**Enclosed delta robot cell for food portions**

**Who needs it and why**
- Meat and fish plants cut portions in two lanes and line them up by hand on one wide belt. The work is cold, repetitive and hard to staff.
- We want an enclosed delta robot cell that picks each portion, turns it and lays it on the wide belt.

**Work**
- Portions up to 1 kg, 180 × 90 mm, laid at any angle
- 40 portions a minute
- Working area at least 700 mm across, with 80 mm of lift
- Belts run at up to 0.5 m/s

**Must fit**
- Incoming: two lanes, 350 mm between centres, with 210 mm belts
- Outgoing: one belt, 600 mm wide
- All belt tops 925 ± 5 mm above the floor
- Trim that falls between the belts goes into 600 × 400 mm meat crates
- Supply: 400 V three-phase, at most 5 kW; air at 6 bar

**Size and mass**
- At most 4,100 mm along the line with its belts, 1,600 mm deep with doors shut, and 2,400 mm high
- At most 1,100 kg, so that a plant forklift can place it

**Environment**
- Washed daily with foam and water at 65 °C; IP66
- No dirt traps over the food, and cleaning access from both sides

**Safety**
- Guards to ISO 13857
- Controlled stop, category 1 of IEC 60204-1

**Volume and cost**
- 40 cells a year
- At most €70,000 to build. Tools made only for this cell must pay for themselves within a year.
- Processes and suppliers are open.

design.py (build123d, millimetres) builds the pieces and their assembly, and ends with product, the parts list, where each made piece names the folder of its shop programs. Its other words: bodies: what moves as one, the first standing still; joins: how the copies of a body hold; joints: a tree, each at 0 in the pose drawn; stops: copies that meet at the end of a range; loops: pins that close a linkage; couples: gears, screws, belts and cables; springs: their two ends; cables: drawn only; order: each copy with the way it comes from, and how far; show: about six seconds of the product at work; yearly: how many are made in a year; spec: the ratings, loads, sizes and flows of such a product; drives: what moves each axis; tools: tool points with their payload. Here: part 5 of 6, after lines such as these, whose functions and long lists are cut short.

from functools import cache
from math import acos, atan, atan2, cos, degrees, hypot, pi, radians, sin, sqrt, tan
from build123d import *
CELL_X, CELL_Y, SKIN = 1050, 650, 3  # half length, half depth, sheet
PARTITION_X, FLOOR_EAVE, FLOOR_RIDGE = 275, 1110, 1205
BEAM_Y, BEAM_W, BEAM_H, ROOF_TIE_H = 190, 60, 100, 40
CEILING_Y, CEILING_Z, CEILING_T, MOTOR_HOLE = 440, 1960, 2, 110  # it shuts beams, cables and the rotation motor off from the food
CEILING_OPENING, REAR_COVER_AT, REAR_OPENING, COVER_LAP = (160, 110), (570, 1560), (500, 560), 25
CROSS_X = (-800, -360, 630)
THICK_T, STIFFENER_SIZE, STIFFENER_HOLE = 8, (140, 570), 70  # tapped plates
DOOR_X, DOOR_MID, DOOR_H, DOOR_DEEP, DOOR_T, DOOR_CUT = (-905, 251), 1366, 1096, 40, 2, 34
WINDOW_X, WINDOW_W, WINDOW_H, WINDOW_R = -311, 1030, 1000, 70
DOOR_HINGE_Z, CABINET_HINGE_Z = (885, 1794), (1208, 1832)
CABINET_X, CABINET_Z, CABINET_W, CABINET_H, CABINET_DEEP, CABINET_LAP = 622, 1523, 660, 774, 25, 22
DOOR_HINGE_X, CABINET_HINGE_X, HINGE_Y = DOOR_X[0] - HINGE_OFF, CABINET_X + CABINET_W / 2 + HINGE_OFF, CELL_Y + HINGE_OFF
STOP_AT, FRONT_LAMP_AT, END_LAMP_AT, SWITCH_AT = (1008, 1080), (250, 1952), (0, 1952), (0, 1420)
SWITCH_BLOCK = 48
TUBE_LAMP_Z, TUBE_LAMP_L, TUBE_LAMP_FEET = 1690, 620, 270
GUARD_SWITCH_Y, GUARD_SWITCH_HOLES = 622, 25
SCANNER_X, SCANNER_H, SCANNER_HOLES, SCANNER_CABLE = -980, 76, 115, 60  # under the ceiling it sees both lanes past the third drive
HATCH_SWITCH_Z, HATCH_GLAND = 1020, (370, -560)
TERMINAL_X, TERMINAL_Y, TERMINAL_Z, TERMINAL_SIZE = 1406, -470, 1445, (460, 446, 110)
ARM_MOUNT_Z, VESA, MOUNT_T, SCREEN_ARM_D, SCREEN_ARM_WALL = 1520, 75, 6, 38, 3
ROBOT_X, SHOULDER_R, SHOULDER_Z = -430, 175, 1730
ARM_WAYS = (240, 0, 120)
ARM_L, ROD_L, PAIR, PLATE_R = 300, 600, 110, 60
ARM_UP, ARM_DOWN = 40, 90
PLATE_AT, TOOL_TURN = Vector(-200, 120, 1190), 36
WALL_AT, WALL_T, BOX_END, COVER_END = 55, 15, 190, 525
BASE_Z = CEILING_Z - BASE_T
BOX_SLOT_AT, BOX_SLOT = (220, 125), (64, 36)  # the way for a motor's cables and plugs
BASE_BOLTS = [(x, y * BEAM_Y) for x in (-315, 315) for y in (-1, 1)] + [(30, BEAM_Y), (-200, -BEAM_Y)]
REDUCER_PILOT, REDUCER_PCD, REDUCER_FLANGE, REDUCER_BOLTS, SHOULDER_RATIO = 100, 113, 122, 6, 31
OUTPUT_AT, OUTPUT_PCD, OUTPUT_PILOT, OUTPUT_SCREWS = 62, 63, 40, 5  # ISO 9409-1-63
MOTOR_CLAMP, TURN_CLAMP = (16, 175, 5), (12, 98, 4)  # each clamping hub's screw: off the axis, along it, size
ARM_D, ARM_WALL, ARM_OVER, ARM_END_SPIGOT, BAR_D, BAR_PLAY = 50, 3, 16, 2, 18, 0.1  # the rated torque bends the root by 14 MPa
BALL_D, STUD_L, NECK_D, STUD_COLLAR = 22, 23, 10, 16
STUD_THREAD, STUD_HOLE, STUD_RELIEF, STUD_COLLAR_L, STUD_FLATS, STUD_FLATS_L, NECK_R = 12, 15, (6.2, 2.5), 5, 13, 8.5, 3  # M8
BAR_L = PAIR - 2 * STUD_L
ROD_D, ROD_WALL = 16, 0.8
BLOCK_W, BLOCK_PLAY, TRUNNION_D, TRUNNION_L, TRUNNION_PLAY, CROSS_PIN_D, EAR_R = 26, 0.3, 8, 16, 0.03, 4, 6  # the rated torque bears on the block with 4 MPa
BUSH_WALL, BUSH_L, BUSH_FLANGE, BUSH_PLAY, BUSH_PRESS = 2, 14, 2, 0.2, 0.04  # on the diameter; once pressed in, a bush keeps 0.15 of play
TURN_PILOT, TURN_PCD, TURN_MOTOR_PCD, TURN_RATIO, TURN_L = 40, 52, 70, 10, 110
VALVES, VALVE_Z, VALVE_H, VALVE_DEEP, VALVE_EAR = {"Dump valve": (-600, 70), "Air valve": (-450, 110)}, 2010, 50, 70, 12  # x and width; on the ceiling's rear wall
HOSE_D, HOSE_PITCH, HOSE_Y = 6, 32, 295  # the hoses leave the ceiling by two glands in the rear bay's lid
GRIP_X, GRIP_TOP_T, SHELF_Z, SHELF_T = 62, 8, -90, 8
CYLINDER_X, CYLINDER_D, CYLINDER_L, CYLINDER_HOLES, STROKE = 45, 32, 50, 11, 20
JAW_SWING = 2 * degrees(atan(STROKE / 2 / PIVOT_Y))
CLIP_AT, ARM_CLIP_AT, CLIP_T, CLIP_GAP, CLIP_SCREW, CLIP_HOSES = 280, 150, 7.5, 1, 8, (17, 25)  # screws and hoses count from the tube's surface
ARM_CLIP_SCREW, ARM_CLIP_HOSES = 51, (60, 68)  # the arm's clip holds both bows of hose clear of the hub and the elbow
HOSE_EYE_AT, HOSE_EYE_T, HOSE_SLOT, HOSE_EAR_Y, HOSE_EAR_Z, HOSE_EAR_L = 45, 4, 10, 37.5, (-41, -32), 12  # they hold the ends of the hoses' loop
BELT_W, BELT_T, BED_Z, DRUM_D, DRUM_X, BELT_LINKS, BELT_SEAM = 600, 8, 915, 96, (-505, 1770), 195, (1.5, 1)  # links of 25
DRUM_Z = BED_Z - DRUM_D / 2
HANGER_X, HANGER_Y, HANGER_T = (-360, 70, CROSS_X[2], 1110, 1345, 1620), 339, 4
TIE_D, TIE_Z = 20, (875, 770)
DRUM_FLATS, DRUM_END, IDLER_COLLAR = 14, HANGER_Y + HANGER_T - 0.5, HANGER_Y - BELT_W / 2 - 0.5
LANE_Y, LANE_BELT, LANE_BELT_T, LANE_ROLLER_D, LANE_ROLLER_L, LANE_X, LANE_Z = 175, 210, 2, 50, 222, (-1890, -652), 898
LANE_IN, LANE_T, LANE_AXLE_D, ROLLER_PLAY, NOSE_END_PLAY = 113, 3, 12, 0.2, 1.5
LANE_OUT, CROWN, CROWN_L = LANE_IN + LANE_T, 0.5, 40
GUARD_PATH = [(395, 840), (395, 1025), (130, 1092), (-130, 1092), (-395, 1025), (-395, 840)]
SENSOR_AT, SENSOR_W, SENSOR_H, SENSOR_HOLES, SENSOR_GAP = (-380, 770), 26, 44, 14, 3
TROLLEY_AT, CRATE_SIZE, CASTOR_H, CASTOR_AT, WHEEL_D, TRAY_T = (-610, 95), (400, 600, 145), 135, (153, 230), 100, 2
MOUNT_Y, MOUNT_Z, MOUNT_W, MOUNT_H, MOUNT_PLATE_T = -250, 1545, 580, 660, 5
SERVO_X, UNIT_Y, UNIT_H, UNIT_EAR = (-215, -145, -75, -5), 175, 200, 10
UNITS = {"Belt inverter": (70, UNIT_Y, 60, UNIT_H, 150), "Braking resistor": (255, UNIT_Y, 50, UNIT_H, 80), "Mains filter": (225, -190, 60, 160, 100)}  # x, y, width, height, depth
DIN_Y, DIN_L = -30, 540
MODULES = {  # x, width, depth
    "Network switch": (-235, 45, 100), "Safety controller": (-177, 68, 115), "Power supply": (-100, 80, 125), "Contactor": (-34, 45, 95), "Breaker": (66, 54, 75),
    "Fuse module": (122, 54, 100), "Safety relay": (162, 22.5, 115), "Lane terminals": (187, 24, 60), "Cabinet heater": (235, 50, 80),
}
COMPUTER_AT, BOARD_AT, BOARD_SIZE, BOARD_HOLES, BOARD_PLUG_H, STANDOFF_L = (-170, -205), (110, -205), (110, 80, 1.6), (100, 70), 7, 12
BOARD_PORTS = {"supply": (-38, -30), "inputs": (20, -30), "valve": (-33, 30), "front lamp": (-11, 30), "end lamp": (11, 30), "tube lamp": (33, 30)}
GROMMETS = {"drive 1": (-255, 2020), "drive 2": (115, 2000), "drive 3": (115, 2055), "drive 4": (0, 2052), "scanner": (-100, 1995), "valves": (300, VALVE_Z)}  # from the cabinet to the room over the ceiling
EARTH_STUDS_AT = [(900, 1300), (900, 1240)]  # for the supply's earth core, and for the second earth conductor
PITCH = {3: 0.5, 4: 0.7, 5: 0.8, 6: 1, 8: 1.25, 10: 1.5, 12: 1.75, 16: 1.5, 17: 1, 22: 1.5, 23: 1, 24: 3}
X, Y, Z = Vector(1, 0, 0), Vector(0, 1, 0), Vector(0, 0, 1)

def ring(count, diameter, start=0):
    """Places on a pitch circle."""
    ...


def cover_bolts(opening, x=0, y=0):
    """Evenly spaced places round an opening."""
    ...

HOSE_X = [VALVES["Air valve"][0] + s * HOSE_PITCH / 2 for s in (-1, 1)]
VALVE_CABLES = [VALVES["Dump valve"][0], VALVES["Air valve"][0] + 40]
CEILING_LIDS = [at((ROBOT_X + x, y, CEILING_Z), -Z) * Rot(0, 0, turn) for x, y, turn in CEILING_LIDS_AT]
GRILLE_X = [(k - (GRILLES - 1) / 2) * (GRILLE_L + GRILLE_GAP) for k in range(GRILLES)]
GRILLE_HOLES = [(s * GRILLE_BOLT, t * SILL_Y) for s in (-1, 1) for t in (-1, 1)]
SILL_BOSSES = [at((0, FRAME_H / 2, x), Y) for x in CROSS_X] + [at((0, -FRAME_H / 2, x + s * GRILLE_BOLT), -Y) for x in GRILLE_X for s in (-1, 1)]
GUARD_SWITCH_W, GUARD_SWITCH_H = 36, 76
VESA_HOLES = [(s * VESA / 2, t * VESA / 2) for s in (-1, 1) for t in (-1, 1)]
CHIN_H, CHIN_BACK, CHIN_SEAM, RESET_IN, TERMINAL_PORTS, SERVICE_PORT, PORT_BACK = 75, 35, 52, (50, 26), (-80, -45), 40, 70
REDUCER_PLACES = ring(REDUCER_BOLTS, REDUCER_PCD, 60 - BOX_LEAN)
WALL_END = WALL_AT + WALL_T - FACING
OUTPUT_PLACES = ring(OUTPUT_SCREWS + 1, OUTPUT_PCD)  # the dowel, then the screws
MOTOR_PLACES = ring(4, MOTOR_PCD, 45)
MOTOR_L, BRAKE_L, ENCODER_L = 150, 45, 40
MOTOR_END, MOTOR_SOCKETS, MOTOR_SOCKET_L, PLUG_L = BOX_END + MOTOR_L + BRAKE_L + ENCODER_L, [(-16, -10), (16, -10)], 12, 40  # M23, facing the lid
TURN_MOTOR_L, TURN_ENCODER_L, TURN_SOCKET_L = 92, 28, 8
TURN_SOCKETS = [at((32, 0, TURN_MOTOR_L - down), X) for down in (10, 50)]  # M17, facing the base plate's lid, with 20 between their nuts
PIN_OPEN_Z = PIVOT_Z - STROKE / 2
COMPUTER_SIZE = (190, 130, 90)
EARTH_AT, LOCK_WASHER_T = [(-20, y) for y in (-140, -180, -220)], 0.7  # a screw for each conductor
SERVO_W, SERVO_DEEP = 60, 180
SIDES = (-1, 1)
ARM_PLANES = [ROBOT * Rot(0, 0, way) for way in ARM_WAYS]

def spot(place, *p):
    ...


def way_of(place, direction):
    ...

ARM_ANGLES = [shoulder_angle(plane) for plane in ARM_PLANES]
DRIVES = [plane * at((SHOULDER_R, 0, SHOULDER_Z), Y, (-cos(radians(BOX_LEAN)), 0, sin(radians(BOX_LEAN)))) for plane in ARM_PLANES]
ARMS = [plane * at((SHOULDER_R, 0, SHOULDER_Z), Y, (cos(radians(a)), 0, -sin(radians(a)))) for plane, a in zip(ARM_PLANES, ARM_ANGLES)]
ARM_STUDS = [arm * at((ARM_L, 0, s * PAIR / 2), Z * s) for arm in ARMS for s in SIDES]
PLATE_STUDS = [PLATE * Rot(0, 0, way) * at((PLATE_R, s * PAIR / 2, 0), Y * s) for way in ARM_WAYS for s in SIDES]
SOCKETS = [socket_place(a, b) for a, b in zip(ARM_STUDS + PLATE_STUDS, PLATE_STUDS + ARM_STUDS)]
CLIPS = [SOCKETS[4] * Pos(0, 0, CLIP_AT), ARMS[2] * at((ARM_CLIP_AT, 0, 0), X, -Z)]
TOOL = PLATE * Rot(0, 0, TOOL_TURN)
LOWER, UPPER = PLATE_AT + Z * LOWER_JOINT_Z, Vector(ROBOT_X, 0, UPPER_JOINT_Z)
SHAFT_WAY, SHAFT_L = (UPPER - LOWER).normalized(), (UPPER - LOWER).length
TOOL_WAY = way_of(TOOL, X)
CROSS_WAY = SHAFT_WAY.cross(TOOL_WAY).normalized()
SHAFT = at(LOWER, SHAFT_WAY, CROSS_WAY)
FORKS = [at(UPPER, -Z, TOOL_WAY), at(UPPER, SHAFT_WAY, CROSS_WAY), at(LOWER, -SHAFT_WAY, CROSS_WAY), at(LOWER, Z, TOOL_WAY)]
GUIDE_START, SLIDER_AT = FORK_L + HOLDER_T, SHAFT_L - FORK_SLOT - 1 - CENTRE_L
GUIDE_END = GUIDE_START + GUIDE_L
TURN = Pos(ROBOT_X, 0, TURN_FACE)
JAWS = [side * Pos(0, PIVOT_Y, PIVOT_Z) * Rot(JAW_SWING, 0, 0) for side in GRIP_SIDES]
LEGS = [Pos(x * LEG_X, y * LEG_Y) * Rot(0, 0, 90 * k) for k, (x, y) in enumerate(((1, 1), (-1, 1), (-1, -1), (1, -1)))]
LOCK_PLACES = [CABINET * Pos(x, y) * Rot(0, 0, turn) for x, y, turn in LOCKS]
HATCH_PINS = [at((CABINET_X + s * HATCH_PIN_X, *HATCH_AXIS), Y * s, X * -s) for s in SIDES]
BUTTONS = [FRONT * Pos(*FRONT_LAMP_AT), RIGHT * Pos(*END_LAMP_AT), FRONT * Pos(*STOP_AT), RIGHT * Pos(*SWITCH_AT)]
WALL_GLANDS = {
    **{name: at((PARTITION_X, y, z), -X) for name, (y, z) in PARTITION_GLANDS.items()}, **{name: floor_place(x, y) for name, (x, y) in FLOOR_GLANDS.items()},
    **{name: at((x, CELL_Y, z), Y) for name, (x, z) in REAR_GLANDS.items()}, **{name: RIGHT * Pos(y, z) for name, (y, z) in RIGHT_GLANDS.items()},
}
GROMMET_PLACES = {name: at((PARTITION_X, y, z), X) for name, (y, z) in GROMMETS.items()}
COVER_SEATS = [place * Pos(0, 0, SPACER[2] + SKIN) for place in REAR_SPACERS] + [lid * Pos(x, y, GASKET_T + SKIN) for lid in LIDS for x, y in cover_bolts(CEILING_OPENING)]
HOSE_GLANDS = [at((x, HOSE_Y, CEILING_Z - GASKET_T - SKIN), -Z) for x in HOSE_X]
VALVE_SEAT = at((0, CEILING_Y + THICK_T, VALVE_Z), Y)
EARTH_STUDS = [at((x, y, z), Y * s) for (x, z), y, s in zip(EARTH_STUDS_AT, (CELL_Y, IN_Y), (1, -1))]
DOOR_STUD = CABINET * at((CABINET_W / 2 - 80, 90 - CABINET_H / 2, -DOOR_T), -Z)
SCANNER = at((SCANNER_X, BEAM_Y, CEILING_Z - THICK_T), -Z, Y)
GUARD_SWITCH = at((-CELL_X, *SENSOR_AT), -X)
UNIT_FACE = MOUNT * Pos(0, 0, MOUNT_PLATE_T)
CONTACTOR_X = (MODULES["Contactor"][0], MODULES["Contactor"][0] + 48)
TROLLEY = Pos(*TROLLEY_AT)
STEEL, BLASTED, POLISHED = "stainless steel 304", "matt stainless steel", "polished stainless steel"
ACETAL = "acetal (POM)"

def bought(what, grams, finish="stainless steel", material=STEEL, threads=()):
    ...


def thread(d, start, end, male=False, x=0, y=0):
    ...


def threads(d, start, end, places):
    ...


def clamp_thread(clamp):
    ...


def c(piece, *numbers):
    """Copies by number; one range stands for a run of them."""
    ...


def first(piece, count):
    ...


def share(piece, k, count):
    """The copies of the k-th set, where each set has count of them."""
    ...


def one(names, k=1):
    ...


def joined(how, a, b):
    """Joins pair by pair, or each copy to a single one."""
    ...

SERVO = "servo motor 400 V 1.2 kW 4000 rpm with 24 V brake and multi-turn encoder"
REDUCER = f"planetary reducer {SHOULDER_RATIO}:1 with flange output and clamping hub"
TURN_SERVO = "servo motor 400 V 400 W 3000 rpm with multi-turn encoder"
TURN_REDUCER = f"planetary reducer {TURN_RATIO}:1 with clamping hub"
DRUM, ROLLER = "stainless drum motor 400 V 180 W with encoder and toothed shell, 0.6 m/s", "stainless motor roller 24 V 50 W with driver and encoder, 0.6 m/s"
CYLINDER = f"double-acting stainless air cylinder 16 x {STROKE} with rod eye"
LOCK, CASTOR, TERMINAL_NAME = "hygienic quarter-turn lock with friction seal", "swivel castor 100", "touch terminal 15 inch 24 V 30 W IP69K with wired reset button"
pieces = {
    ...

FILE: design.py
    "Knob": bought("mushroom knob 38 with M6 stud", 30, "black plastic", "PA6", [thread(6, 0, -12, True)]),
    "Signal lamp": bought("LED dome lamp 24 V 2 W IP69K", 70, "#35e08a plastic", "PC", [thread(22, 0, -30, True)]),
    "Stop button": bought("emergency stop switch, two channels, 24 V IP69K", 80, "#e2451e plastic", "PA6", [thread(22, 0, -45, True)]),
    "Stop collar": bought("legend plate 70 for emergency stop", 12, "yellow plastic", "PA6"),
    "Main switch": bought("lockable handle of the main switch, for a 22.5 hole", 60, "black plastic", "PA6-GF30 V0", [thread(22, 0, -14, True)]),
    "Switch block": bought("main switch 400 V 25 A, three poles, with bayonet clip", 140, "grey plastic", "PA6-GF30 V0"),
    "Tube lamp": bought("LED tube lamp 24 V 15 W IP69K", 600, "white plastic", "acrylic", threads(6, 0, 14, [(s * TUBE_LAMP_FEET, 0) for s in SIDES])),
    "Door switch": bought("coded safety switch 24 V with holding magnet: 50 N unpowered, 500 N locked", 700, threads=threads(6, 0, 14, [(0, s * GUARD_SWITCH_HOLES) for s in SIDES])),
    "Door key": bought("coded key plate for safety switch, on a spacer", 260),
    "Hatch key": bought("coded key plate for safety switch", 150),
    "Guard switch": bought("coded safety switch 24 V, two channels, IP69K", 60, "yellow plastic", "PBT-GF30", threads(6, 0, 14, [(0, s * SENSOR_HOLES) for s in SIDES])),
    "Guard key": bought("coded key for safety switch", 15, "yellow plastic", "PBT-GF30"),
    "Glazing bead": bought("polyurethane glazing bead 18 x 3", 260, "grey rubber", "TPU"),
    "Lock cam": bought("cam for quarter-turn lock, with lead-ins", 28),
    "Scanner": bought("laser line scanner 24 V 10 W in sealed housing", 3200),
    "Air valve": bought("5/2 solenoid valve 24 V 2 W with regulator, in sealed box", 900),
    "Dump valve": bought("3/2 safety dump valve 24 V 4 W with soft start and pressure switch, in sealed box", 800),
    "Terminal": bought(TERMINAL_NAME, 13000, BLASTED, threads=threads(6, -TERMINAL_SIZE[2], 14 - TERMINAL_SIZE[2], [(x, y + ARM_MOUNT_Z - TERMINAL_Z) for x, y in VESA_HOLES])),
    "Display": bought(TERMINAL_NAME, 1000, "#2f74d0 plastic", "glass"),
    "Display bed": bought(TERMINAL_NAME, 20, "black rubber", "silicone"),
    "Reset button": bought(TERMINAL_NAME, 30, "blue plastic", "PA6"),
    "Power button": bought(TERMINAL_NAME, 5, POLISHED),
    "Port cap": bought(TERMINAL_NAME, 8, "black plastic", "PA6"),
    "Reducer housing": bought(REDUCER, 3000, "steel", "steel C45", threads(8, BOX_END, BOX_END - 17, MOTOR_PLACES) + threads(6, WALL_END, WALL_END + 12, REDUCER_PLACES)),
    "Reducer output": bought(REDUCER, 1800, "steel", "case-hardening steel 16MnCr5", threads(6, OUTPUT_AT, OUTPUT_AT + 13, OUTPUT_PLACES[1:])),

    "Reducer input": bought(REDUCER, 300, "steel", "case-hardening steel 16MnCr5", [clamp_thread(MOTOR_CLAMP)]),
    "Shoulder stator": bought(SERVO, 3800, "black paint", "aluminium 6061-T6"),
    "Shoulder rotor": bought(SERVO, 1400, "steel", "steel C45"),
    "Shoulder brake": bought(SERVO, 900, "black paint", "steel C45"),
    "Shoulder encoder": bought(SERVO, 250, "dark grey paint", "aluminium 6061-T6", [thread(23, ENCODER_L, ENCODER_L + MOTOR_SOCKET_L, True, x, y) for x, y in MOTOR_SOCKETS]),
    "Shoulder seal": bought("shaft seal 80 x 100 x 7 FKM", 35, "blue rubber", "rubber FKM"),
    "Rotation reducer": bought(TURN_REDUCER, 750, "steel", "steel C45", threads(5, 0, 10, ring(4, TURN_PCD, 45)) + threads(5, TURN_L, TURN_L - 10, ring(4, TURN_MOTOR_PCD, 45))),
    "Rotation output": bought(TURN_REDUCER, 330),
    "Rotation input": bought(TURN_REDUCER, 100, "steel", "case-hardening steel 16MnCr5", [clamp_thread(TURN_CLAMP)]),
    "Rotation stator": bought(TURN_SERVO, 900, "black paint", "aluminium 6061-T6", [{**thread(17, 0, 0, True), "from": socket.position, "to": spot(socket, 0, 0, TURN_SOCKET_L)} for socket in TURN_SOCKETS]),
    "Rotation rotor": bought(TURN_SERVO, 350, "steel", "steel C45"),
    "Rotation encoder": bought(TURN_SERVO, 90, "dark grey paint", "aluminium 6061-T6"),
    "Rotation seal": bought("shaft seal 14 x 28 x 7 FKM", 6, "blue rubber", "rubber FKM"),
    "Cylinder": bought(CYLINDER, 130, threads=threads(4, 0, 10, [(0, s * CYLINDER_HOLES) for s in SIDES])),
    "Piston": bought(CYLINDER, 25, POLISHED),
    "Drum stator": bought(DRUM, 9000, threads=[thread(8, s * DRUM_END, s * (DRUM_END - 20)) for s in SIDES]),
    "Drum shell": bought(DRUM, 7000),
    "Roller stator": bought(ROLLER, 900, threads=[thread(12, s * LANE_IN, s * (LANE_OUT + 15), True) for s in SIDES]),
    "Roller shell": bought(ROLLER, 600),
    "Wide belt": bought("modular acetal food belt (mat-top chain) 600 wide, links of 25, closed by a hinge rod", 19000, "#1c45c4 plastic", ACETAL),
    "Lane belt": bought("polyurethane food belt 210 wide, closed by a plastic hinge pin", 1250, "#2f9cf0 plastic", "TPU"),
    "Castor": bought(CASTOR, 450, threads=[thread(8, CASTOR_H, CASTOR_H - 18)]),
    "Castor wheel": bought(CASTOR, 170, "grey plastic", "PA6"),
    "Crate": bought("meat crate 600 x 400", 1600, "white plastic", "HDPE"),
    "Servo drive": bought("servo drive 400 V 6 A, 18 A peak, with safe stop 1 and safe torque off, DC link terminals, brake chopper and 24 V brake output", 2400, "dark grey plastic", "PC-ABS V0"),
    "Belt inverter": bought("inverter 400 V 370 W", 1300, "dark grey plastic", "PC-ABS V0"),
    "Braking resistor": bought("braking resistor 47 ohm 200 W with thermal cut-out", 900, "aluminium", "aluminium 6063-T6"),
    "Mains filter": bought("mains filter 400 V 16 A", 1100, "zinc steel", "galvanised steel DX51D"),
    "Computer": bought("motion and vision computer 24 V 45 W with I/O", 2200, "aluminium", "aluminium 6063-T6"),
    "DIN rail": bought("top hat rail 35 x 7.5", 180, "zinc steel", "galvanised steel DX51D"),
    "Network switch": bought("network switch 24 V 4 W with rail clip", 250, "grey plastic", "PC-ABS V0"),
    "Safety controller": bought("safety controller 24 V 5 W with rail clip", 400, "yellow plastic", "PC-ABS V0"),
    "Power supply": bought("power supply 400 V to 24 V 30 A with rail clip", 1400, "aluminium", "aluminium 5052-H32"),
    "Contactor": bought("contactor 400 V 25 A, 24 V coil, with rail clip", 450, "grey plastic", "PA6-GF30 V0"),
    "Breaker": bought("circuit breaker 400 V 13 A, three poles, with rail clip", 360, "white plastic", "PA6-GF30 V0"),
    "Fuse module": bought("electronic fuse module 24 V, twelve channels of 2 to 6 A, with rail clip", 260, "grey plastic", "PC-ABS V0"),
    "Safety relay": bought("safety relay, 24 V coil, two doubled contacts of 6 A, with rail clip", 200, "yellow plastic", "PA6-GF30 V0"),
    "Lane terminals": bought("terminal block 24 V 10 A, twelve ways, with rail clip", 90, "grey plastic", "PA6-GF30 V0"),
    "Cabinet heater": bought("cabinet heater 24 V 30 W with thermostat, thermal fuse and rail clip", 300, "aluminium", "aluminium 6063-T6"),
}
pieces["Ball stud"]["threads"] = [thread(8, -STUD_L - STUD_RELIEF[1], -STUD_L - STUD_THREAD, True)]
pieces["Cross bar"]["threads"] = [thread(8, s * BAR_L / 2, s * (BAR_L / 2 - STUD_HOLE)) for s in SIDES]
pieces["Moving plate"]["threads"] = [{"male": False, "d": 8, "pitch": PITCH[8], "from": spot(Rot(0, 0, way), PLATE_R, s * BAR_L / 2, 0), "to": spot(Rot(0, 0, way), PLATE_R, s * (BAR_L / 2 - STUD_HOLE), 0)} for way in ARM_WAYS for s in SIDES]

THREE, SIX = range(1, 4), range(1, 7)
RIBS = first("Short rib", 2) + first("Long rib", 2)
bodies = {
    "frame": ["Rear panel-1"],
    **{f"arm {k}": one("Reducer output, Arm hub, Hub dowel, Hub cap, Cap ring, Arm tube, Arm end, Cross bar", k) + share("Hub screw", k, OUTPUT_SCREWS) + share("Ball stud", k, 2) for k in THREE},
    **{f"rotor {k}": one("Shoulder rotor, Reducer input, Clamp screw", k) for k in THREE},
    **{f"rod {k}": one("Rod tube, Socket, Liner, Spring eye", k) + one("Socket, Liner, Spring eye", k + 6) for k in SIX},
    "plate": one("Moving plate, Bearing cap, Lower cap, Bearing outer") + first("Wrist seal", 2) + first("Cap screw", 3) + c("Ball stud", range(7, 13)),
    "drive shaft": one("Rotation output, Fork, Cross pin") + share("Trunnion", 1, 2),
    "rotation rotor": one("Rotation rotor, Rotation input, Rotation clamp screw"),
    "upper block": ["Joint block-1"],
    "inner shaft": one("Centre rod, Slider") + one("Fork, Cross pin", 2) + share("Trunnion", 2, 2) + first("Guide bush", 3) + first("Guide circlip", 3),
    "outer shaft": one("Holder stub, Centre bush, Centre circlip") + one("Fork, Cross pin", 3) + share("Trunnion", 3, 2) + first("End holder", 2) + first("Guide rod", 3) + first("Guide screw", 6),
    "lower block": ["Joint block-2"],
    "gripper": one("Spindle, Gripper body, Bearing inner") + one("Fork, Cross pin", 4) + share("Trunnion", 4, 2) + first("Tool screw", 4) + first("Cylinder", 2) + first("Cylinder screw", 4) + first("Gripper pin", 2) + first("Pin clip", 4),
    "pistons": first("Piston", 2) + ["Gripper pin-3"] + share("Pin clip", 3, 2),
    **{f"jaw {k}": [f"Jaw-{k}"] + share("Jaw lever", k, 2) for k in (1, 2)},
    "drum": ["Drum shell-1"],
    "idler": one("Idler tube, Idler core") + first("Idler end", 2) + first("Idler bush", 2) + first("Idler seal", 2),
    **{f"lane drive {k}": [f"Roller shell-{k}"] for k in (1, 2)},
    **{f"lane nose {k}": [f"Lane roller-{k}"] for k in (1, 2)},
    **{name: one("Door frame, Door grip, Glazing bead, Pane, Door key", k) + share("Hinge socket", k, 2) for k, name in enumerate(("front door", "rear door"), 1)},
    "cabinet door": one("Cabinet door, Cabinet gasket, Door earth stud") + one("Toothed washer M6, Earth nut", 3) + RIBS + share("Hinge socket", 3, 2) + first("Lock housing", 4) + first("Panel nut", 4),
    **{f"lock {k}": one("Lock spindle, Lock cam, Cam bolt", k) for k in range(1, 5)},
    "hatch": one("Hatch, Knob, Hatch key") + first("Hatch pin", 2) + c("Hatch knuckle", 3, 4) + ["Nut M6-1"],
    "trolley": ["Trolley tray-1"] + first("Castor", 4) + first("Castor wheel", 4) + first("Castor bolt", 4) + first("Crate", 2),
}
bodies["gripper"] += ["Tool dowel-1"] + first("Tool washer", 4) + first("Tool sleeve", 4) + first("Cylinder washer", 4) + first("Pad", 2) + first("Pad nut", 2)
bodies["rod 5"] += one("Hose eye, Hose grommet") + first("Hose clip", 2) + first("Clip screw", 2) + first("Clip nut", 2)
bodies["arm 3"] += first("Arm clip", 2) + c("Clip screw", 3, 4, 5) + c("Clip nut", 3, 4, 5)

WALLS = one("Left wall, Right wall, Partition, Cabinet floor, Roof")
GUSSETS = [c("Middle gusset", k) + share("Side gusset", k, 2) for k in (1, 2)]
RAIL_UNITS = one("Network switch, Safety controller, Power supply, Contactor") + ["Contactor-2"] + one("Breaker, Fuse module, Safety relay, Lane terminals, Cabinet heater")
REAR_SEATS, LID_SEATS = range(1, len(cover_bolts(REAR_OPENING)) + 1), range(len(cover_bolts(REAR_OPENING)) + 1, len(COVER_SEATS) + 1)
# Welds are TIG seams, ground and pickled.
# Screws and studs on the moving links are set with food-grade thread locker
# Food-grade sealant closes the bolted faces and screw holes of the housings, the rotation cup, the base plate, the valves and the body
joins = [
    *joined("weld", "Rear panel-1", WALLS + ["Rear frame-1", "Sill-2", "Leg tube-1", "Leg tube-2", "Hinge pin-3", "Hinge pin-4"]),
    *joined("weld", "Front panel-1", WALLS + ["Sill-1", "Leg tube-3", "Leg tube-4"] + c("Hinge pin", 1, 2, 5, 6) + first("Hatch knuckle", 2)),
    *joined("weld", "Roof-1", WALLS[:3] + ["Hood-1"] + first("Hood web", 2)),
    *joined("weld", "Left wall-1", first("Roof beam", 2) + ["Lug-5"]),
    *joined("weld", "Partition-1", first("Roof beam", 2) + first("Plate rail", 2) + ["Cabinet floor-1"]),
    *joined("weld", "Right wall-1", first("Plate rail", 2) + ["Cabinet floor-1", "Switch plate-1"]),
    *[join for k in (1, 2) for join in joined("weld", f"Hood web-{k}", GUSSETS[k - 1] + ["Hood-1"])],
    *joined("weld", first("Roof pad", 6), [f"Roof beam-{1 + (y > 0)}" for _, y in BASE_BOLTS]),
    *joined("weld", first("Roof tie", 2) * 2, first("Roof beam", 2) + c("Roof", 1, 1)),
    *joined("weld", "Ceiling-1", one("Roof, Left wall, Partition, Scanner plate, Valve plate") + first("Ceiling frame", len(CEILING_LIDS))),
    *joined("snap", first("Grommet", len(GROMMETS)), "Partition-1"),
    *joined("weld", "End grille-1", ["Left wall-1", "Leg tube-2", "Leg tube-3"]),
    *joined("weld", "End grille-2", ["Right wall-1", "Leg tube-1", "Leg tube-4"]),
    *[join for cheek in first("Chute cheek", 2) for join in joined("weld", cheek, first("Chute", 2) + one("Chute baffle, Chute grille"))],
    *joined("weld", first("Leg tube", 4), c("Sill", 2, 2, 1, 1)),
    *joined("weld", first("Foot plate", 4) * 2, first("Leg extension", 4) + first("Foot nut", 4)),
    *joined("weld", first("Leg cap", 4), first("Leg tube", 4)),
    *[join for k in (1, 2) for join in joined("weld", share("Sill boss", k, len(SILL_BOSSES)), f"Sill-{k}")],
    *joined("weld", first("Sleeve", 6) + first("Tube cap", 6), c("Cross tube", 1, 1, 2, 2, 3, 3) * 2),
    *joined("weld", one("Wall stiffener, Hatch bracket"), one("Right wall, Front panel")),
    *[join for k in range(1, 5) for join in joined("weld", share("Leg nut", k, 4), f"Leg extension-{k}")],
    *joined("weld", first("Stay post", 2), c("Leg tube", 4, 1)),
    *joined("weld", first("Lug", 4) + first("Rail foot", 2), c("Cross tube", 2, 2, 3, 3, 1, 1)),
    *joined("weld", first("Hinge socket", 6), c("Door frame", 1, 1, 2, 2) + c("Cabinet door", 1, 1)),
    *joined("weld", first("Door grip", 2), first("Door frame", 2)),
    *joined("glue", first("Glazing bead", 2) * 2, first("Door frame", 2) + first("Pane", 2)),
    *joined("glue", first("Door key", 2) + ["Hatch key-1"], first("Pane", 2) + ["Hatch-1"]),
    *joined("weld", RIBS + ["Door earth stud-1"], "Cabinet door-1"),
    *joined("glue", "Cabinet gasket-1", RIBS),
    *joined("weld", first("Hatch pin", 2) * 2, c("Hatch", 1, 1) + c("Hatch knuckle", 3, 4)),
    *joined("weld", "Screen arm-1", first("Screen flange", 2)),
    *joined("press", "Rotation seal-1", "Rotation cup-1"),
    *joined("clamp", first("Reducer input", 3) + ["Rotation input-1"], first("Shoulder rotor", 3) + ["Rotation rotor-1"]),
    *joined("press", first("Liner", 12), first("Socket", 12)),
    *joined("weld", first("Spring eye", 12) + ["Hose eye-1"], first("Socket", 12) + ["Socket-11"]),
    *joined("snap", "Hose grommet-1", "Hose eye-1"),
    *joined("weld", first("Rod tube", 6) * 2, first("Socket", 12)),
    *joined("clamp", first("Hose clip", 2) + first("Arm clip", 2), c("Rod tube", 5, 5) + c("Arm tube", 3, 3)),
    *joined("press", "Bearing inner-1", "Spindle-1"),
    *joined("press", "Bearing outer-1", "Moving plate-1"),
    *joined("press", first("Wrist seal", 2), one("Bearing cap, Lower cap")),
    *joined("press", first("Trunnion", 8) + first("Cross pin", 4), c("Fork", 1, 1, 2, 2, 3, 3, 4, 4, 1, 2, 3, 4)),
    *joined("weld", one("Holder stub, Centre rod"), one("End holder, Slider")),
    *joined("press", first("Guide bush", 3) + ["Centre bush-1"], c("Slider", 1, 1, 1) + ["End holder-2"]),
    *joined("snap", first("Guide circlip", 3) + ["Centre circlip-1"], first("Guide bush", 3) + ["Centre bush-1"]),
    *joined("press", "Tool dowel-1", "Spindle-1"),
    *joined("press", first("Tool sleeve", 4), "Gripper body-1"),
    *joined("snap", first("Pin clip", 6), c("Gripper pin", 1, 1, 2, 2, 3, 3)),
    *joined("weld", first("Jaw lever", 4), c("Jaw", 1, 1, 2, 2)),
    *[join for k in (1, 2) for join in joined("weld", f"Conveyor rail-{k}", share("Hanger", k, 6) + share("Rail cap", k, 2) + one("End plate, Drive plate", k))],
    *[join for side in (0, 6) for join in joined("weld", first("Upper tie", 3) + first("Lower tie", 2) + first("Tie", 4), c("Hanger", *[side + n for n in (1, 3, 6, 3, 6, 2, 4, 5, 1)]))],
    *[join for end in first("Idler end", 2) for join in joined("weld", end, one("Idler tube, Idler core"))],
    *joined("press", first("Idler bush", 2) * 2, c("Idler core", 1, 1) + first("Idler seal", 2)),
    *[join for k in (1, 2) for join in joined("weld", f"Lane tie-{k}", first("Lane rail", 2) + first("Lane bed", 2) + share("Tie collar", k, 2) + ["Lane grille-1"])],
    *joined("weld", first("Take-up lug", 4), c("Lane bed", 1, 1, 2, 2)),
    *joined("weld", one("Guard mouth, Guard handle, Guard finger"), "Guard-1"),
    *joined("glue", "Guard key-1", "Guard finger-1"),
    *joined("rests", "Guard-1", first("Lane tie", 2)),
    *joined("rests", "Trim tray-1", c("Lane guide", 2, 3)),
    *joined("rests", first("Crate", 2), ["Trolley tray-1", "Crate-1"]),
    *joined("clamp", RAIL_UNITS + ["Switch block-1"], ["DIN rail-1"] * len(RAIL_UNITS) + ["Main switch-1"]),  # by their own clips
    *joined("press", first("Standoff", 4), "Mounting plate-1"),
]
for k in THREE:
    sides, halves = one("Housing front, Housing rear", k), share("Cover half", k, 2)
    for piece in one("Housing wall, Housing back, Housing flange", k):
        joins += joined("weld", piece, sides)
    joins += joined("weld", f"Housing flange-{k}", one("Housing wall, Housing back", k)) + joined("weld", sides[0], sides[1])
    joins += joined("weld", halves, sides[::-1]) + joined("weld", halves[0], halves[1]) + joined("weld", halves, f"Housing back-{k}")
    joins += joined("weld", f"Housing corner-{k}", [sides[1], halves[0]]) + joined("weld", f"Zero block-{k}", f"Housing wall-{k}")
    joins += [join for bar in share("Lid bar", k, 2) for join in joined("weld", bar, halves)]
    joins += joined("glue", share("Heat bridge", k, 2), f"Shoulder stator-{k}") + joined("glue", share("Gap filler", k, 2), share("Heat bridge", k, 2))
    joins += joined("press", share("Housing dowel", k, 2), f"Housing flange-{k}")
    joins += joined("press", one("Shoulder seal, Hub dowel, Hub cap", k), one("Housing wall, Reducer output, Arm hub", k))
    joins += joined("weld", f"Arm tube-{k}", one("Arm hub, Cross bar, Arm end", k))


# Motion


def joint(name, on, moves, place, axis, span=None, kind="hinge", **more):
    return {"name": name, "type": kind, "on": on, "moves": moves, "at": Vector(place), "axis": axis, **({"range": span} if span else {}), **more}


BALL_RANGE = {"tilt": [-60, 60], "lean": [-60, 60], "turn": [-120, 120]}
TELESCOPE = (GUIDE_START + BUSH_FLANGE - SLIDER_AT, GUIDE_END - SLIDER_AT - BUSH_L)
MID_ANGLE = 27
# The controller keeps the moving plate in its work space, as on every delta: 800 across from z = 1140 to 1240, and up to level arms in the middle.
# There the telescope keeps off both stops and leans 40 degrees at most; a single shoulder's range holds only inside it.
SHOULDERS = [f"shoulder {k}" for k in THREE]
joints = [
    *[joint(f"shoulder {k}", "frame", f"arm {k}", spot(arm, 0, 0, OUTPUT_AT), way_of(arm, Z), (-ARM_UP - angle, ARM_DOWN - angle), after={name: MID_ANGLE - a for name, a in zip(SHOULDERS, ARM_ANGLES) if name != f"shoulder {k}"})
      for k, arm, angle in zip(THREE, ARMS, ARM_ANGLES)],
    *[joint(f"motor {k}", "frame", f"rotor {k}", spot(drive, 0, 0, BOX_END), way_of(drive, Z)) for k, drive in zip(THREE, DRIVES)],
    *[joint(f"elbow {k}", f"arm {(k + 1) // 2}", f"rod {k}", stud.position, way_of(stud, Z), BALL_RANGE, "ball") for k, stud in zip(SIX, ARM_STUDS)],
    joint("wrist", "rod 1", "plate", PLATE_STUDS[0].position, way_of(PLATE_STUDS[0], Z), BALL_RANGE, "ball"),
    joint("rotation", "frame", "drive shaft", TURN.position, Z, (-180, 180)),
    joint("motor 4", "frame", "rotation rotor", spot(TURN, 0, 0, TURN_L), Z),
    joint("upper cross", "drive shaft", "upper block", UPPER, TOOL_WAY, (-70, 70)),
    joint("upper fork", "upper block", "inner shaft", UPPER, CROSS_WAY, (-70, 70)),
    joint("telescope", "inner shaft", "outer shaft", spot(SHAFT, 0, 0, SLIDER_AT), -SHAFT_WAY, TELESCOPE, "slide"),
    joint("lower fork", "outer shaft", "lower block", LOWER, CROSS_WAY, (-70, 70)),
    joint("spindle", "plate", "gripper", PLATE_AT, Z),
    joint("grip", "gripper", "pistons", spot(TOOL, CYLINDER_X, 0, SHELF_Z), Z, (0, STROKE), "slide"),
    *[joint(f"jaw {k}", "gripper", f"jaw {k}", jaw.position, way_of(jaw, X), (-JAW_SWING, 0)) for k, jaw in enumerate(JAWS, 1)],
    joint("belt", "frame", "drum", (DRUM_X[1], 0, DRUM_Z), Y),
    joint("idler", "frame", "idler", (DRUM_X[0], 0, DRUM_Z), Y),
    *[joint(f"lane {k}", "frame", f"lane drive {k}", (LANE_X[0], s * LANE_Y, LANE_Z), Y) for k, s in enumerate(SIDES, 1)],
    *[joint(f"lane nose {k}", "frame", f"lane nose {k}", (LANE_X[1], s * LANE_Y, LANE_Z), Y) for k, s in enumerate(SIDES, 1)],
    *[joint(name, "frame", name, (DOOR_HINGE_X, s * HINGE_Y, DOOR_HINGE_Z[0]), Z * s, (0, 180), holds_by=one("Door key, Door switch", k), lifts_off=True) for k, name, s in zip((1, 2), ("front door", "rear door"), SIDES)],
    *[joint(f"lock {k}", "cabinet door", f"lock {k}", lock.position, -Y, (0, 90), holds_by=one("Lock housing, Lock spindle", k)) for k, lock in enumerate(LOCK_PLACES, 1)],
    joint("cabinet door", "frame", "cabinet door", (CABINET_HINGE_X, -HINGE_Y, CABINET_HINGE_Z[0]), Z, (0, 190), holds_by="hand", lifts_off=True),
    joint("hatch", "frame", "hatch", HATCH_PINS[0].position, X, (0, 175), holds_by=["Hatch key-1", "Door switch-3"]),
    joint("trolley", "frame", "trolley", TROLLEY.position, -Y, (0, 1100), "slide", loose=True),  # it rolls out on its castors, which swivel and turn
]

loops = [
    *[{"between": [f"rod {k}", "plate"], "type": "ball", "at": PLATE_STUDS[k - 1].position, "axis": way_of(PLATE_STUDS[k - 1], Z)} for k in range(2, 7)],
    *[{"between": ["lower block", "gripper"], "at": LOWER + TOOL_WAY * (s * (BLOCK_W / 2 - 2)), "axis": TOOL_WAY} for s in SIDES],  # the two trunnions
    *[{"between": [f"jaw {k}", "pistons"], "type": "slot", "at": spot(TOOL, 0, 0, PIN_OPEN_Z), "axis": TOOL_WAY, "along": (spot(TOOL, 0, 0, PIN_OPEN_Z) - jaw.position).normalized()} for k, jaw in enumerate(JAWS, 1)],
]

couples = [
    *[{"follows": f"motor {k}", "drive": f"shoulder {k}", "ratio": SHOULDER_RATIO, "between": one("Reducer input, Reducer output", k), "unit": True} for k in THREE],
    {"follows": "motor 4", "drive": "rotation", "ratio": TURN_RATIO, "between": one("Rotation input, Rotation output"), "unit": True},
    {"follows": "idler", "drive": "belt", "between": one("Idler tube, Drum shell"), "belt": "Wide belt-1"},
    *[{"follows": f"lane nose {k}", "drive": f"lane {k}", "between": one("Lane roller, Roller shell", k), "belt": f"Lane belt-{k}"} for k in (1, 2)],
]

drives = [
    *[{"joint": f"shoulder {k}", "by": one("Shoulder stator, Shoulder rotor", k), "rated": 80, "peak": 170, "speed": 770, "brake": True} for k in THREE],
    {"joint": "rotation", "by": one("Rotation stator, Rotation rotor"), "rated": 5, "peak": 10, "speed": 1500},  # limited to what the telescope bears
    {"joint": "grip", "by": one("Cylinder, Piston"), "rated": 200, "peak": 240, "speed": 330},  # two pistons of 16 at 6 bar
    {"joint": "belt", "by": one("Drum stator, Drum shell"), "rated": 13, "peak": 20, "speed": 660},
    *[{"joint": f"lane {k}", "by": one("Roller stator, Roller shell", k), "rated": 1.6, "peak": 3, "speed": 1320} for k in (1, 2)],
]


# Cables and hoses


def lead(d, finish, *corners, body="frame"):
    """A cable through corners, each rounded to three and a half diameters."""
    spots = [Vector(p) for p in corners]
    spots = [p for p, before in zip(spots, [None] + spots) if before is None or (p - before).length > 1]
    ways = [(b - a).normalized() for a, b in zip(spots, spots[1:])]
    through = [[body, spots[0], ways[0]]]
    for corner, before, after in zip(spots[1:], ways, ways[1:]):
        cut = 3.5 * d * tan(radians(before.get_angle(after)) / 2)
        through += [[body, corner - before * cut, before], [body, corner + after * cut, after]] if cut > 0.5 else []
    return {"d": d, "finish": finish, "through": through + [[body, spots[-1], ways[-1]]]}


def gland_way(name, out=45, inside=30):
    """Two points on a wall gland's axis: outside the cabinet, then inside."""
    return spot(WALL_GLANDS[name], 0, 0, out), spot(WALL_GLANDS[name], 0, 0, -inside)


def grommet_way(name, aside=0):
    """Two points through a grommet: over the ceiling, then in the cabinet."""
    return spot(GROMMET_PLACES[name], aside, 0, -60), spot(GROMMET_PLACES[name], aside, 0, LEFT_X - PARTITION_X)


def port(name, dx=0, dz=0, k=0):
    """A terminal on the front of a unit in the cabinet."""
    x, z, deep = {
        **{unit: (x, y, deep) for unit, (x, y, _, _, deep) in UNITS.items()}, **{module: (x, DIN_Y, deep) for module, (x, _, deep) in MODULES.items()},
        "Servo drive": (SERVO_X[k], UNIT_Y, SERVO_DEEP), "Contactor": (CONTACTOR_X[k % 2], DIN_Y, MODULES["Contactor"][2]), "Computer": (*COMPUTER_AT, COMPUTER_SIZE[2]),
        "Output board": (*BOARD_AT, STANDOFF_L + BOARD_SIZE[2] + BOARD_PLUG_H - MOUNT_PLATE_T), "Earth": (*EARTH_AT[k % 3], 5 + LOCK_WASHER_T),
    }[name]
    return spot(UNIT_FACE, x + dx, z + dz, deep)


def loom(d, finish, lead_in, end, lane):
    """A cable that comes forward to its own lane before the units, and runs square along it to a terminal."""
    start = Vector(lead_in[-1])
    y, room = start.Y if abs(start.Y - lane) < 7.2 * d else lane, 7.2 * d
    elbow = [(start.X, y, end.Z)] if min(abs(start.X - end.X), abs(start.Z - end.Z)) > room else []
    return lead(d, finish, *lead_in, (start.X, y, start.Z), *elbow, (end.X, y, end.Z), end)


def motor_cable(k, n):
    """The n-th cable of drive k, power then encoder, from its plug to the top of its servo drive."""
    (d, finish), side = ((10, "orange rubber"), (7, "dark grey rubber"))[n], SIDES[n]
    wall, top = grommet_way(f"drive {k + 1}", 6 * side)[0], spot(UNIT_FACE, SERVO_X[k] + side * 12, UNIT_Y + UNIT_H / 2, SERVO_DEEP - 70 + 30 * n)
    if k < 3:
        (x, y), (r, t), end = MOTOR_SOCKETS[n], BOX_SLOT_AT, MOTOR_END + PLUG_L
        start = [spot(DRIVES[k], x, *p) for p in ((y, end), (y, end + 40), (62, end + 40), (62, t))] + [spot(ARM_PLANES[k], r - side * 12, t, z) for z in (BASE_Z - 50, wall.Z)]
    else:
        start = [spot(TURN * Pos(0, 0, TURN_L) * TURN_SOCKETS[n], 0, 0, PLUG_L + more) for more in (0, 60)]
    return lead(d, finish, *start, wall, (top.X, wall.Y, wall.Z), (top.X, top.Y, wall.Z), top)


def lane_cable(s, name):
    end, out, under = LANE_Y + LANE_OUT + 15, GUARD_PATH[0][0] - 35, gland_way(name)[0]
    return [(LANE_X[0], s * end, LANE_Z), (LANE_X[0], s * out, LANE_Z), (-940, s * out, LANE_Z), (-940, under.Y, LOW_RUN), (under.X, under.Y, LOW_RUN), *gland_way(name, 60, 140)]


def terminal_cable(n, name):
    """From a socket under the terminal, up behind it, along its arm and into the right wall."""
    x, low, run, out = TERMINAL_X + TERMINAL_PORTS[n], TERMINAL_Z - TERMINAL_SIZE[1] / 2, ARM_MOUNT_Z + 25, gland_way(name, 60)[0]
    way = [(TERMINAL_Y + PORT_BACK, low - 24), (TERMINAL_Y + PORT_BACK, low - 110), (-330, low - 110), (-330, run), (out.Y, run)]
    return [(x, *p) for p in way] + [(out.X, out.Y, run), *gland_way(name, 60, CELL_X - RIGHT_X + 20 * n)]


def hose(n):
    """Valve, lid, the clips on arm 3 and rod 5 and the eye at its end, then a short loop to the gripper's ear, which winds round it as it rotates."""
    rod, arm, arm_clip = SOCKETS[4], ARMS[2], CLIPS[1]
    along, x, ear, tee, wide = way_of(rod, Z), ROD_D / 2 + CLIP_HOSES[n], HOSE_EAR_Z[n], SHELF_Z + (10, CYLINDER_L - 8)[n], 8 * n
    # Bows of 400 and 390 span the shoulder and the elbow; their ends stand 360 and 365 apart at most
    shoulder = [((-25, -120, -125 - 3 * wide), (-0.3, 1, 0)), ((-35, -25, -120 - 2 * wide), (0.3, 0.9, 0.2)), ((45, 20, -92 - wide), (1, -0.1, 0.2))]
    elbow = [((260, 3, -87 - wide), (1, 0.3, -0.1)), ((322, 64, -120 - wide), (0.2, 0.9, -0.5)), ((295, 147, -160 - wide), (-0.5, 0.8, -0.4))]
    loop = [((102 + wide, 30, -30), (0.5, -0.6, -0.6)), ((140, 8, ear - 22), (1, 0, -0.1)), ((166, 36, ear - 18), (0, 1, 0.2)), ((135, 62, ear - 10), (-1, 0, 0.1))]
    end = [((s * HOSE_EAR_L, HOSE_EAR_Y, ear), -X) for s in (1, -1)] + [((-72, 44, (ear + tee) / 2), (-1, 0, -0.3)), ((-97, 22, tee), -Y), ((-CYLINDER_X - CYLINDER_D / 2 - 8, 0, tee), X)]

    def on(body, place, points):
        return [[body, spot(place, *p), way_of(place, way).normalized()] for p, way in points]

    return {"d": HOSE_D, "finish": ("yellow plastic", "blue plastic")[n], "through": [
        *lead(HOSE_D, "", spot(VALVE_SEAT, HOSE_X[n], 0, 0), (HOSE_X[n], HOSE_Y, VALVE_Z), spot(HOSE_GLANDS[n], 0, 0, 25))["through"],
        *on("arm 3", arm, shoulder), *on("arm 3", arm_clip, [((ARM_D / 2 + ARM_CLIP_HOSES[n], 0, 12 * s), Z) for s in SIDES]), *on("arm 3", arm, elbow),
        *[["rod 5", spot(rod, x, 0, z + 12 * s), along] for z in (CLIP_AT, ROD_L - HOSE_EYE_AT) for s in SIDES],
        *on("plate", TOOL, loop), *on("gripper", TOOL, end),
    ]}


GREY, BLACK, BLUE, GREEN = "grey rubber", "black rubber", "#1b2a7a plastic", "green plastic"
LOW_RUN, DROP_Y, HALL_Z, LANE_FIRST, LANE_PITCH = 790, 720, 2600, -490, 9
LEFT_X, RIGHT_X = PARTITION_X + 30, CELL_X - 95  # the ways past the mounting plate
SWITCH_BACK, SUPPLY_IN = spot(BUTTONS[3], 0, 0, -45), gland_way("supply")[0]
GUARD_UNDER, AIR_IN, AIR_Y = gland_way("guard")[0], gland_way("air")[0], CEILING_Y + THICK_T + VALVE_DEEP / 2
VALVE_ENDS = [x + s * w / 2 for x, w in VALVES.values() for s in SIDES]
POWER = [  # cores of 1.5: 400 V, three phases and earth, then the DC link
    ([SWITCH_BACK - Z * (SWITCH_BLOCK / 2), SWITCH_BACK - Z * 70], port("Breaker", 0, -15)),
    ([port("Breaker", 0, 15)], port("Mains filter", 0, -70)), ([port("Mains filter", 0, 70)], port("Contactor", 0, 18, 1)), ([port("Contactor", 8, -20, 1)], port("Contactor", -8, -20)),
    ([port("Contactor", 0, 18)], port("Servo drive", 0, -80, 3)), *[([port("Servo drive", -15, 80, k + 1)], port("Servo drive", -15, 80, k) + Z * -20) for k in range(3)],
    ([port("Servo drive", 15, -50, 3)], port("Belt inverter", 0, -50)), ([port("Mains filter", 0, 0)], port("Power supply", 25, 18)),
    ([(DRUM_X[1], HANGER_Y - 19, DRUM_Z - TIE_D / 2), (DRUM_X[1], HANGER_Y - 19, 725), (DRUM_X[1] - 100, gland_way("drum")[0].Y, 725), (*tuple(gland_way("drum")[0])[:2], 725), *gland_way("drum", 80, 200)], port("Belt inverter", 0, 50)),
    *[([port("Servo drive", 20, 80, k)], port("Servo drive", 20, 60, k + 1)) for k in range(3)], ([port("Servo drive", 20, 80, 3)], port("Braking resistor", 0, 80)),
]
FEED = [([port("Power supply", -dx, -18)], port("Fuse module", dx, -22)) for dx in (0, 10)]  # single cores of 6: 24 V and 0 V, ahead of the fuses
CONTROL = [  # 24 V, signals and bus
    *[([port("Fuse module", dx, dz)], end) for dx, dz, end in (
        (-10, 20, port("Safety controller", -20, 18)), (-10, 10, port("Network switch", 0, -18)), (-10, 0, port("Computer", 60, 40)), (-10, -10, port("Computer", 60, 20)),
        (10, -10, port("Output board", *BOARD_PORTS["supply"])), (10, 5, port("Cabinet heater")), (10, 20, port("Servo drive", 15, -80)),
        (-20, -20, port("Safety relay", 0, 22)), (-20, -10, port("Safety relay", 0, 12)))],
    *[([port("Safety relay", 0, dz - 34)], port("Lane terminals", 0, dz)) for dz in (12, 22)],
    *[([port("Safety controller", 20, dz)], end) for dz, end in ((0, port("Contactor")), (-10, port("Contactor", k=1)), (18, port("Servo drive", -15, -80)), (-20, port("Safety relay")), (9, port("Network switch", 12, 9)))],
    *[([port("Computer", dx, dz)], end) for dx, dz, end in ((-80, 40, port("Network switch")), (-60, 20, port("Servo drive", 0, -40)), (80, 0, port("Belt inverter")), (80, -40, port("Output board", *BOARD_PORTS["inputs"])), (20, -40, port("Lane terminals")))],
    *[([port("Servo drive", dx, 0, k)], port("Servo drive", dx, 40, k + 1)) for k in range(3) for dx in (-10, 5)],
    ([spot(VALVE_SEAT, VALVE_CABLES[0], 0, 0), (VALVE_CABLES[0], HOSE_Y - 25, VALVE_Z), (ROBOT_X + 100, HOSE_Y - 25, VALVE_Z), *grommet_way("valves", -6)], port("Safety controller", 0, 18)),
    ([spot(VALVE_SEAT, VALVE_CABLES[1], 0, 0), (VALVE_CABLES[1], GROMMETS["valves"][0] + 6, VALVE_Z), *grommet_way("valves", 6)], port("Output board", *BOARD_PORTS["valve"])),

    ([spot(SCANNER, -SCANNER_CABLE, 0, 0), (SCANNER_X, BEAM_Y - SCANNER_CABLE, GROMMETS["scanner"][1]), (SCANNER_X, *GROMMETS["scanner"]), *grommet_way("scanner")], port("Network switch", 0, 18)),
    ([spot(BUTTONS[0], 0, 0, -30), spot(BUTTONS[0], 0, 0, -52), spot(BUTTONS[0], -55, 0, -52), *gland_way("front lamp", 80)], port("Output board", *BOARD_PORTS["front lamp"])),
    ([(PARTITION_X - 45, TUBE_LAMP_L / 2, TUBE_LAMP_Z), (PARTITION_X - 45, TUBE_LAMP_L / 2 + 30, TUBE_LAMP_Z), (PARTITION_X - 90, TUBE_LAMP_L / 2 + 30, TUBE_LAMP_Z), *gland_way("tube lamp", 90)], port("Output board", *BOARD_PORTS["tube lamp"])),
    ([spot(BUTTONS[1], 0, 0, -30), (RIGHT_X, *END_LAMP_AT)], port("Output board", *BOARD_PORTS["end lamp"])),
    *[([(x, s * GUARD_SWITCH_Y, DOOR_MID) for x in (PARTITION_X, LEFT_X)], port("Safety controller", -20, s * 8 - 10)) for s in SIDES],
    ([(HATCH_GLAND[0], y, HATCH_SWITCH_Z) for y in (GUARD_SWITCH_W / 2 - GUARD_SWITCH_Y, HATCH_GLAND[1])] + list(gland_way("hatch", 45, 130)), port("Safety controller", 10, -18)),
    ([GUARD_SWITCH.position, (-990, *SENSOR_AT), (-990, GUARD_UNDER.Y, SENSOR_AT[1]), (GUARD_UNDER.X, GUARD_UNDER.Y, SENSOR_AT[1]), *gland_way("guard", 45, 110)], port("Safety controller", -10, -18)),
    ([spot(BUTTONS[2], 0, 0, -42), *gland_way("stop", 49, 130)], port("Safety controller", 0, -18)),
    *[(lane_cable(s, f"lane {k}"), port("Lane terminals", 6 * s, -18)) for k, s in enumerate(SIDES, 1)],
    (terminal_cable(0, "terminal"), port("Computer", 40, 0)), (terminal_cable(1, "reset"), port("Safety controller", 0, 6)),
]

# 400 V, three phases and earth, 5 x 1.5: hall ceiling, main switch, 13 A breaker, filter, two contactors in series, then four servo drives (6 A, 18 A peak) and the belt's inverter.
# The four drives share one DC link, so one that brakes feeds the others; the resistor on it takes the rest, about 40 W, 130 from the nearest unit.
# The supply's earth core goes to a stud in the welded body, and on to the mounting plate, the filter and the cabinet door, each on a screw of its own; the motors are earthed by their power cables.
# The drives leak over 10 mA, so a second earth conductor of 10 mm2 runs from the other stud to the hall's earth (IEC 60204-1).
# Each servo drive feeds its motor, and a shoulder's 24 V brake (0.8 A), by a cable of 4 x 1 + 2 x 0.5, and reads its encoder and the winding's thermistor by a second cable.
# Both end in keyed plugs behind a lid, and have a spare loop over the ceiling; the drum motor's cable carries its encoder pairs.
# 24 V 30 A, from behind the filter, by two cores of 6 mm2 and through the fuse module: computer (4 A), terminal (2 A), network switch and scanner (2 A), safety controller with switches and dump valve (4 A),
# servo logic and brakes (6 A), heater (2 A), the output board with the valve and three lamps (2 A), and, through the safety relay, each lane roller (6 A each, for a peak of 3.9 A).
# The stop button and the switches of both doors, the hatch and the lane guard, two channels each, go to the safety controller. It stops the robot in category 1 (IEC 60204-1):
# the drives brake along the path, and 0.2 s later it takes the torque off them, drops both contactors
# and so sets the brakes, drops the safety relay of the lanes, and vents the gripper by the dump valve. It arms again only by the reset button on the terminal.
# Over the network it tells the computer which guard is open, and is asked to unlock the doors, which it does once all stands still.
# Air, 6 bar: hall ceiling, dump valve, regulator and valve, two hoses to the second cylinder, and from its tees to the first.
# Fixed cables lie in ducts in the cabinet, and are tied to the frame outside it; ducts and ties are left out
cables = [
    lead(10, BLACK, (-CELL_X - 30, DROP_Y, HALL_Z), (-CELL_X - 72, DROP_Y, LOW_RUN - 40), (SUPPLY_IN.X, DROP_Y, LOW_RUN - 40), *gland_way("supply", DROP_Y - CELL_Y, 80), (SWITCH_BACK.X, 300, SWITCH_BACK.Z + 80), SWITCH_BACK + Z * 80, SWITCH_BACK + Z * (SWITCH_BLOCK / 2)),
    lead(10, BLUE, (-CELL_X - 5, DROP_Y, HALL_Z), (-CELL_X - 57, DROP_Y, AIR_IN.Z), *gland_way("air", DROP_Y - CELL_Y, 60), (AIR_IN.X, CELL_Y - 60, VALVE_Z), (AIR_IN.X, AIR_Y, VALVE_Z), (VALVE_ENDS[0], AIR_Y, VALVE_Z)),
    lead(10, BLUE, *[(x, AIR_Y, VALVE_Z) for x in VALVE_ENDS[1:3]]),
    *[motor_cable(k, n) for k in range(4) for n in range(2)],
    *[loom(7, BLACK, lead_in, end, LANE_FIRST - LANE_PITCH * (k % 3)) for k, (lead_in, end) in enumerate(POWER)],
    *[loom(5, BLUE, lead_in, end, LANE_FIRST - LANE_PITCH * (3 + k)) for k, (lead_in, end) in enumerate(FEED)],
    *[loom(5, GREY, lead_in, end, LANE_FIRST - LANE_PITCH * (3 + k % 12)) for k, (lead_in, end) in enumerate(CONTROL, 1)],
    lead(4, GREEN, *[spot(WALL_GLANDS["supply"], 0, 7, z) for z in (-25, -60)], spot(EARTH_STUDS[0], 0, 4, -60), spot(EARTH_STUDS[0], 0, 4, -9)),
    lead(7, GREEN, spot(EARTH_STUDS[1], 0, -4, -9), spot(EARTH_STUDS[1], 0, -4, -53), (EARTH_STUDS_AT[1][0], CELL_Y + 50, 0)),
    loom(4, GREEN, [spot(EARTH_STUDS[0], 0, -4, -9), spot(EARTH_STUDS[0], 0, -4, -120), (RIGHT_X - 20, CELL_Y - 120, EARTH_STUDS_AT[0][1] + 4)], port("Earth", k=2), LANE_FIRST + 2 * LANE_PITCH),
    loom(4, GREEN, [port("Mains filter", -15, 50)], port("Earth"), LANE_FIRST + LANE_PITCH),
    {"d": 4, "finish": GREEN, "through": [  # it hangs in a loop, long enough for the door's whole swing
        ["frame", port("Earth", k=1), -Y], ["frame", port("Earth", k=1) + Vector(-20, -190, 0), Vector(-0.5, -0.85, 0)], ["frame", port("Earth", k=1) + Vector(-100, -300, -100), -Z],
        ["cabinet door", spot(DOOR_STUD, -30, 0, 70), Vector(0.7, -0.7, 0)], ["cabinet door", spot(DOOR_STUD, 0, 0, 12), -Y]]},
    *[hose(n) for n in range(2)],
    *[lead(6, BLUE, *[spot(TOOL, s * (CYLINDER_X + CYLINDER_D / 2 + 4), y, SHELF_Z + z) for s, y in ((-1, -5), (-1, -48), (1, -48), (1, -5))], body="gripper") for z in (10, CYLINDER_L - 8)],
]


# Order of assembly


def put(copies, way=None, travel=60, **more):
    """One step: the copies come from way."""
    return {"put": [copies] if isinstance(copies, str) else copies, **({"from": Vector(way).normalized(), "travel": travel} if way is not None else {}), **more}


def bring(copies, *path):
    """Copies or a group come in along straight moves, listed from their place outward."""
    return put(copies, path=[Vector(move) for move in path])


def reach_in(copy, place, *moves):
    """A small piece comes in through the cabinet's opening or the window; the moves lead off its seat."""
    clear = sum(moves, place.position)
    middle = Vector(CABINET_X, 0, CABINET_Z) if clear.X > PARTITION_X and clear.Z > FLOOR_EAVE else Vector(WINDOW_X, 0, DOOR_MID)
    return bring(copy, *moves, middle - clear, Y * -2 * CELL_Y)


def group(name, *steps):
    return {"group": name, "steps": list(steps)}


def both_sides(piece, front, rear, travel=30):
    return [put(c(piece, *front), -Y, travel), put(c(piece, *rear), Y, travel)]


def clip(piece, k, screws):
    across = way_of(CLIPS[k - 1], Y)
    return [put(f"{piece}-1", across), put(f"{piece}-2", -across), put(c("Clip screw", *screws), across), put(c("Clip nut", *screws), -across)]


def drive_unit(k):
    """Housing, motor, reducer and arm of one shoulder, built on the bench."""
    axis, up, inward, along = way_of(DRIVES[k - 1], Z), way_of(DRIVES[k - 1], Y), way_of(DRIVES[k - 1], X), way_of(ARMS[k - 1], X)
    halves, studs, bridges = share("Cover half", k, 2), share("Ball stud", k, 2), share("Heat bridge", k, 2)
    return [
        group(
            f"gear motor {k}", put(one("Reducer housing, Reducer output, Reducer input", k)), put(one("Shoulder stator, Shoulder rotor, Shoulder brake, Shoulder encoder", k), axis, 50),
            put(share("Motor screw", k, 4), axis, 240), put(f"Clamp screw-{k}", up, 70), put(bridges[0], inward), put(bridges[1], -inward),
        ),
        group(f"hub cap {k}", put(f"Hub cap-{k}"), put(f"Cap ring-{k}", axis)),
        group(f"upper arm {k}", put(f"Arm hub-{k}"), put(f"Arm tube-{k}", along), put(f"Cross bar-{k}", axis), put(f"Arm end-{k}", along), put(studs[0], -axis), put(studs[1], axis), *(clip("Arm clip", 2, (3, 4, 5)) if k == 3 else [])),
        group(
            f"drive {k}", put(f"Housing wall-{k}"), put(f"Housing front-{k}", -inward, 90), put(f"Housing rear-{k}", inward, 90), put(one("Housing back, Housing corner", k), axis), put(f"Housing flange-{k}", Z), put(f"Zero block-{k}", -axis),
            put(halves[0], inward, 90), put(halves[1], -inward, 90), put(share("Lid bar", k, 2), axis), put(share("Housing dowel", k, 2), Z),
            put(f"@gear motor {k}", axis, 480), put(share("Reducer bolt", k, REDUCER_BOLTS), -axis), put(share("Gap filler", k, 2), in_place="poured"), put(one("Shoulder seal, Hub dowel", k), -axis), put(f"@upper arm {k}", -axis),
            put(share("Hub screw", k, OUTPUT_SCREWS), -axis, 110), put(f"@hub cap {k}", -axis), put(share("Motor plug", k, 2), axis, 110), put(f"Lid gasket-{k}", axis), put(f"Lid-{k}", axis), put(share("Lid bolt", k, 4), axis),
        ),
    ]


def forearm(k):
    """A rod is welded up, then brought from below and set on its two balls."""
    along, out = (way_of(SOCKETS[k - 1], way) for way in (Z, X))
    eye, holders = ([put("Hose eye-1", out)], [put("Hose grommet-1", along, 15), *clip("Hose clip", 1, (1, 2))]) if k == 5 else ([], [])
    return [
        group(f"forearm {k}", put(f"Rod tube-{k}"), put(f"Socket-{k}", -along), put(f"Socket-{k + 6}", along), put(c("Spring eye", k, k + 6), -out), *eye, put(c("Liner", k, k + 6), -out), *holders),
        bring(f"@forearm {k}", out * 18, way_of(ARM_PLANES[(k - 1) // 2], X) * 130, Z * -1300),
    ]


def trunnions(k):
    return [put(copy, way_of(FORKS[k - 1], X) * s, 20) for copy, s in zip(share("Trunnion", k, 2), SIDES)]


def door(k, way):
    return group(f"door {k}", put(f"Door frame-{k}"), put(share("Hinge socket", k, 2), -X), put(f"Door grip-{k}", -way), put(f"Glazing bead-{k}", way), put(f"Pane-{k}", way), put(f"Door key-{k}", way))


def leg(k):
    inward = [way_of(LEGS[k - 1], -X), way_of(LEGS[k - 1], -Y)]
    bolts, nuts = share("Leg bolt", k, 4), share("Leg nut", k, 4)
    return [
        group(f"foot plate {k}", put(f"Foot plate-{k}"), put(f"Foot nut-{k}", Z)),
        group(f"leg {k}", put(f"Leg extension-{k}"), put(nuts[:2], -Z, 120), put(nuts[2:], Z, 120), put(f"@foot plate {k}", -Z), put(f"Levelling foot-{k}", -Z, 100)),
        put(f"@leg {k}", -Z, 450), put(share("Leg collar", k, 2), inward[0] + inward[1]), put(bolts[::2], inward[0]), put(bolts[1::2], inward[1]),
    ]


def sill(k, way):
    bosses = share("Sill boss", k, len(SILL_BOSSES))
    return [put(f"Sill-{k}", way), put(bosses[:len(CROSS_X)], Z), put(bosses[len(CROSS_X):], -Z)]


def grille(k, copy):
    """A grille comes in under the skirt, and is lifted past the legs' collars."""
    bolts, inward = share("Grille bolt", k, len(GRILLE_HOLES)), X if GRILLE_X[k - 1] < 0 else -X
    return [bring(copy, Z * -125, inward * 40, Z * -100, Y * -2.2 * CELL_Y), *[bring(bolts[n::2], Z * -60, Y * 150 * s) for n, s in enumerate(SIDES)]]


def cross_tube(k):
    return [put(f"Cross tube-{k}"), put(share("Sleeve", k, 2), Z, 90), *both_sides("Tube cap", [2 * k - 1], [2 * k])]


def wall_gland(k, place):
    """A gland is set from outside the cabinet, and its nut from inside."""
    out, in_chamber = way_of(place, Z), place.position.X < CELL_X - 1 and place.position.Y < CELL_Y - 1
    gland = bring(f"Gland-{k}", out * 45, Z * -100, Vector(0, -place.position.Y, 0) + X * -150, Z * -2000) if in_chamber else put(f"Gland-{k}", out)
    return [gland, reach_in(f"Gland nut-{k}", place, out * -40)]


def lane_side(k, way):
    """The take-up and the belt guide on one flange of a lane."""
    return [
        bring(f"Take-up block-{k}", Z * 100), bring(f"Axle bolt-{k}", way * 35, Z * 100),
        group(f"take-up {k}", put(f"Take-up screw-{k}"), put(f"Take-up nut-{k}", X)), put(f"@take-up {k}", -X),
        put(f"Lane guide-{k}", Z), *[step for n in range(3 * k - 2, 3 * k + 1) for step in (bring(f"Lane guide bolt-{n}", way * 25, Z * 100), bring(f"Lane guide nut-{n}", way * -15, Z * -45, way * 800))],
    ]


PAST_END_GRILLE = (Z * -600, X * 200, Z * -1500)  # the way up to the ceiling
order = [
    put("Rear panel-1"), put("Rear frame-1", -Y), put(c("Leg tube", 1, 2), -Y), put(c("Leg cap", 1, 2), Z), *sill(2, -Y),
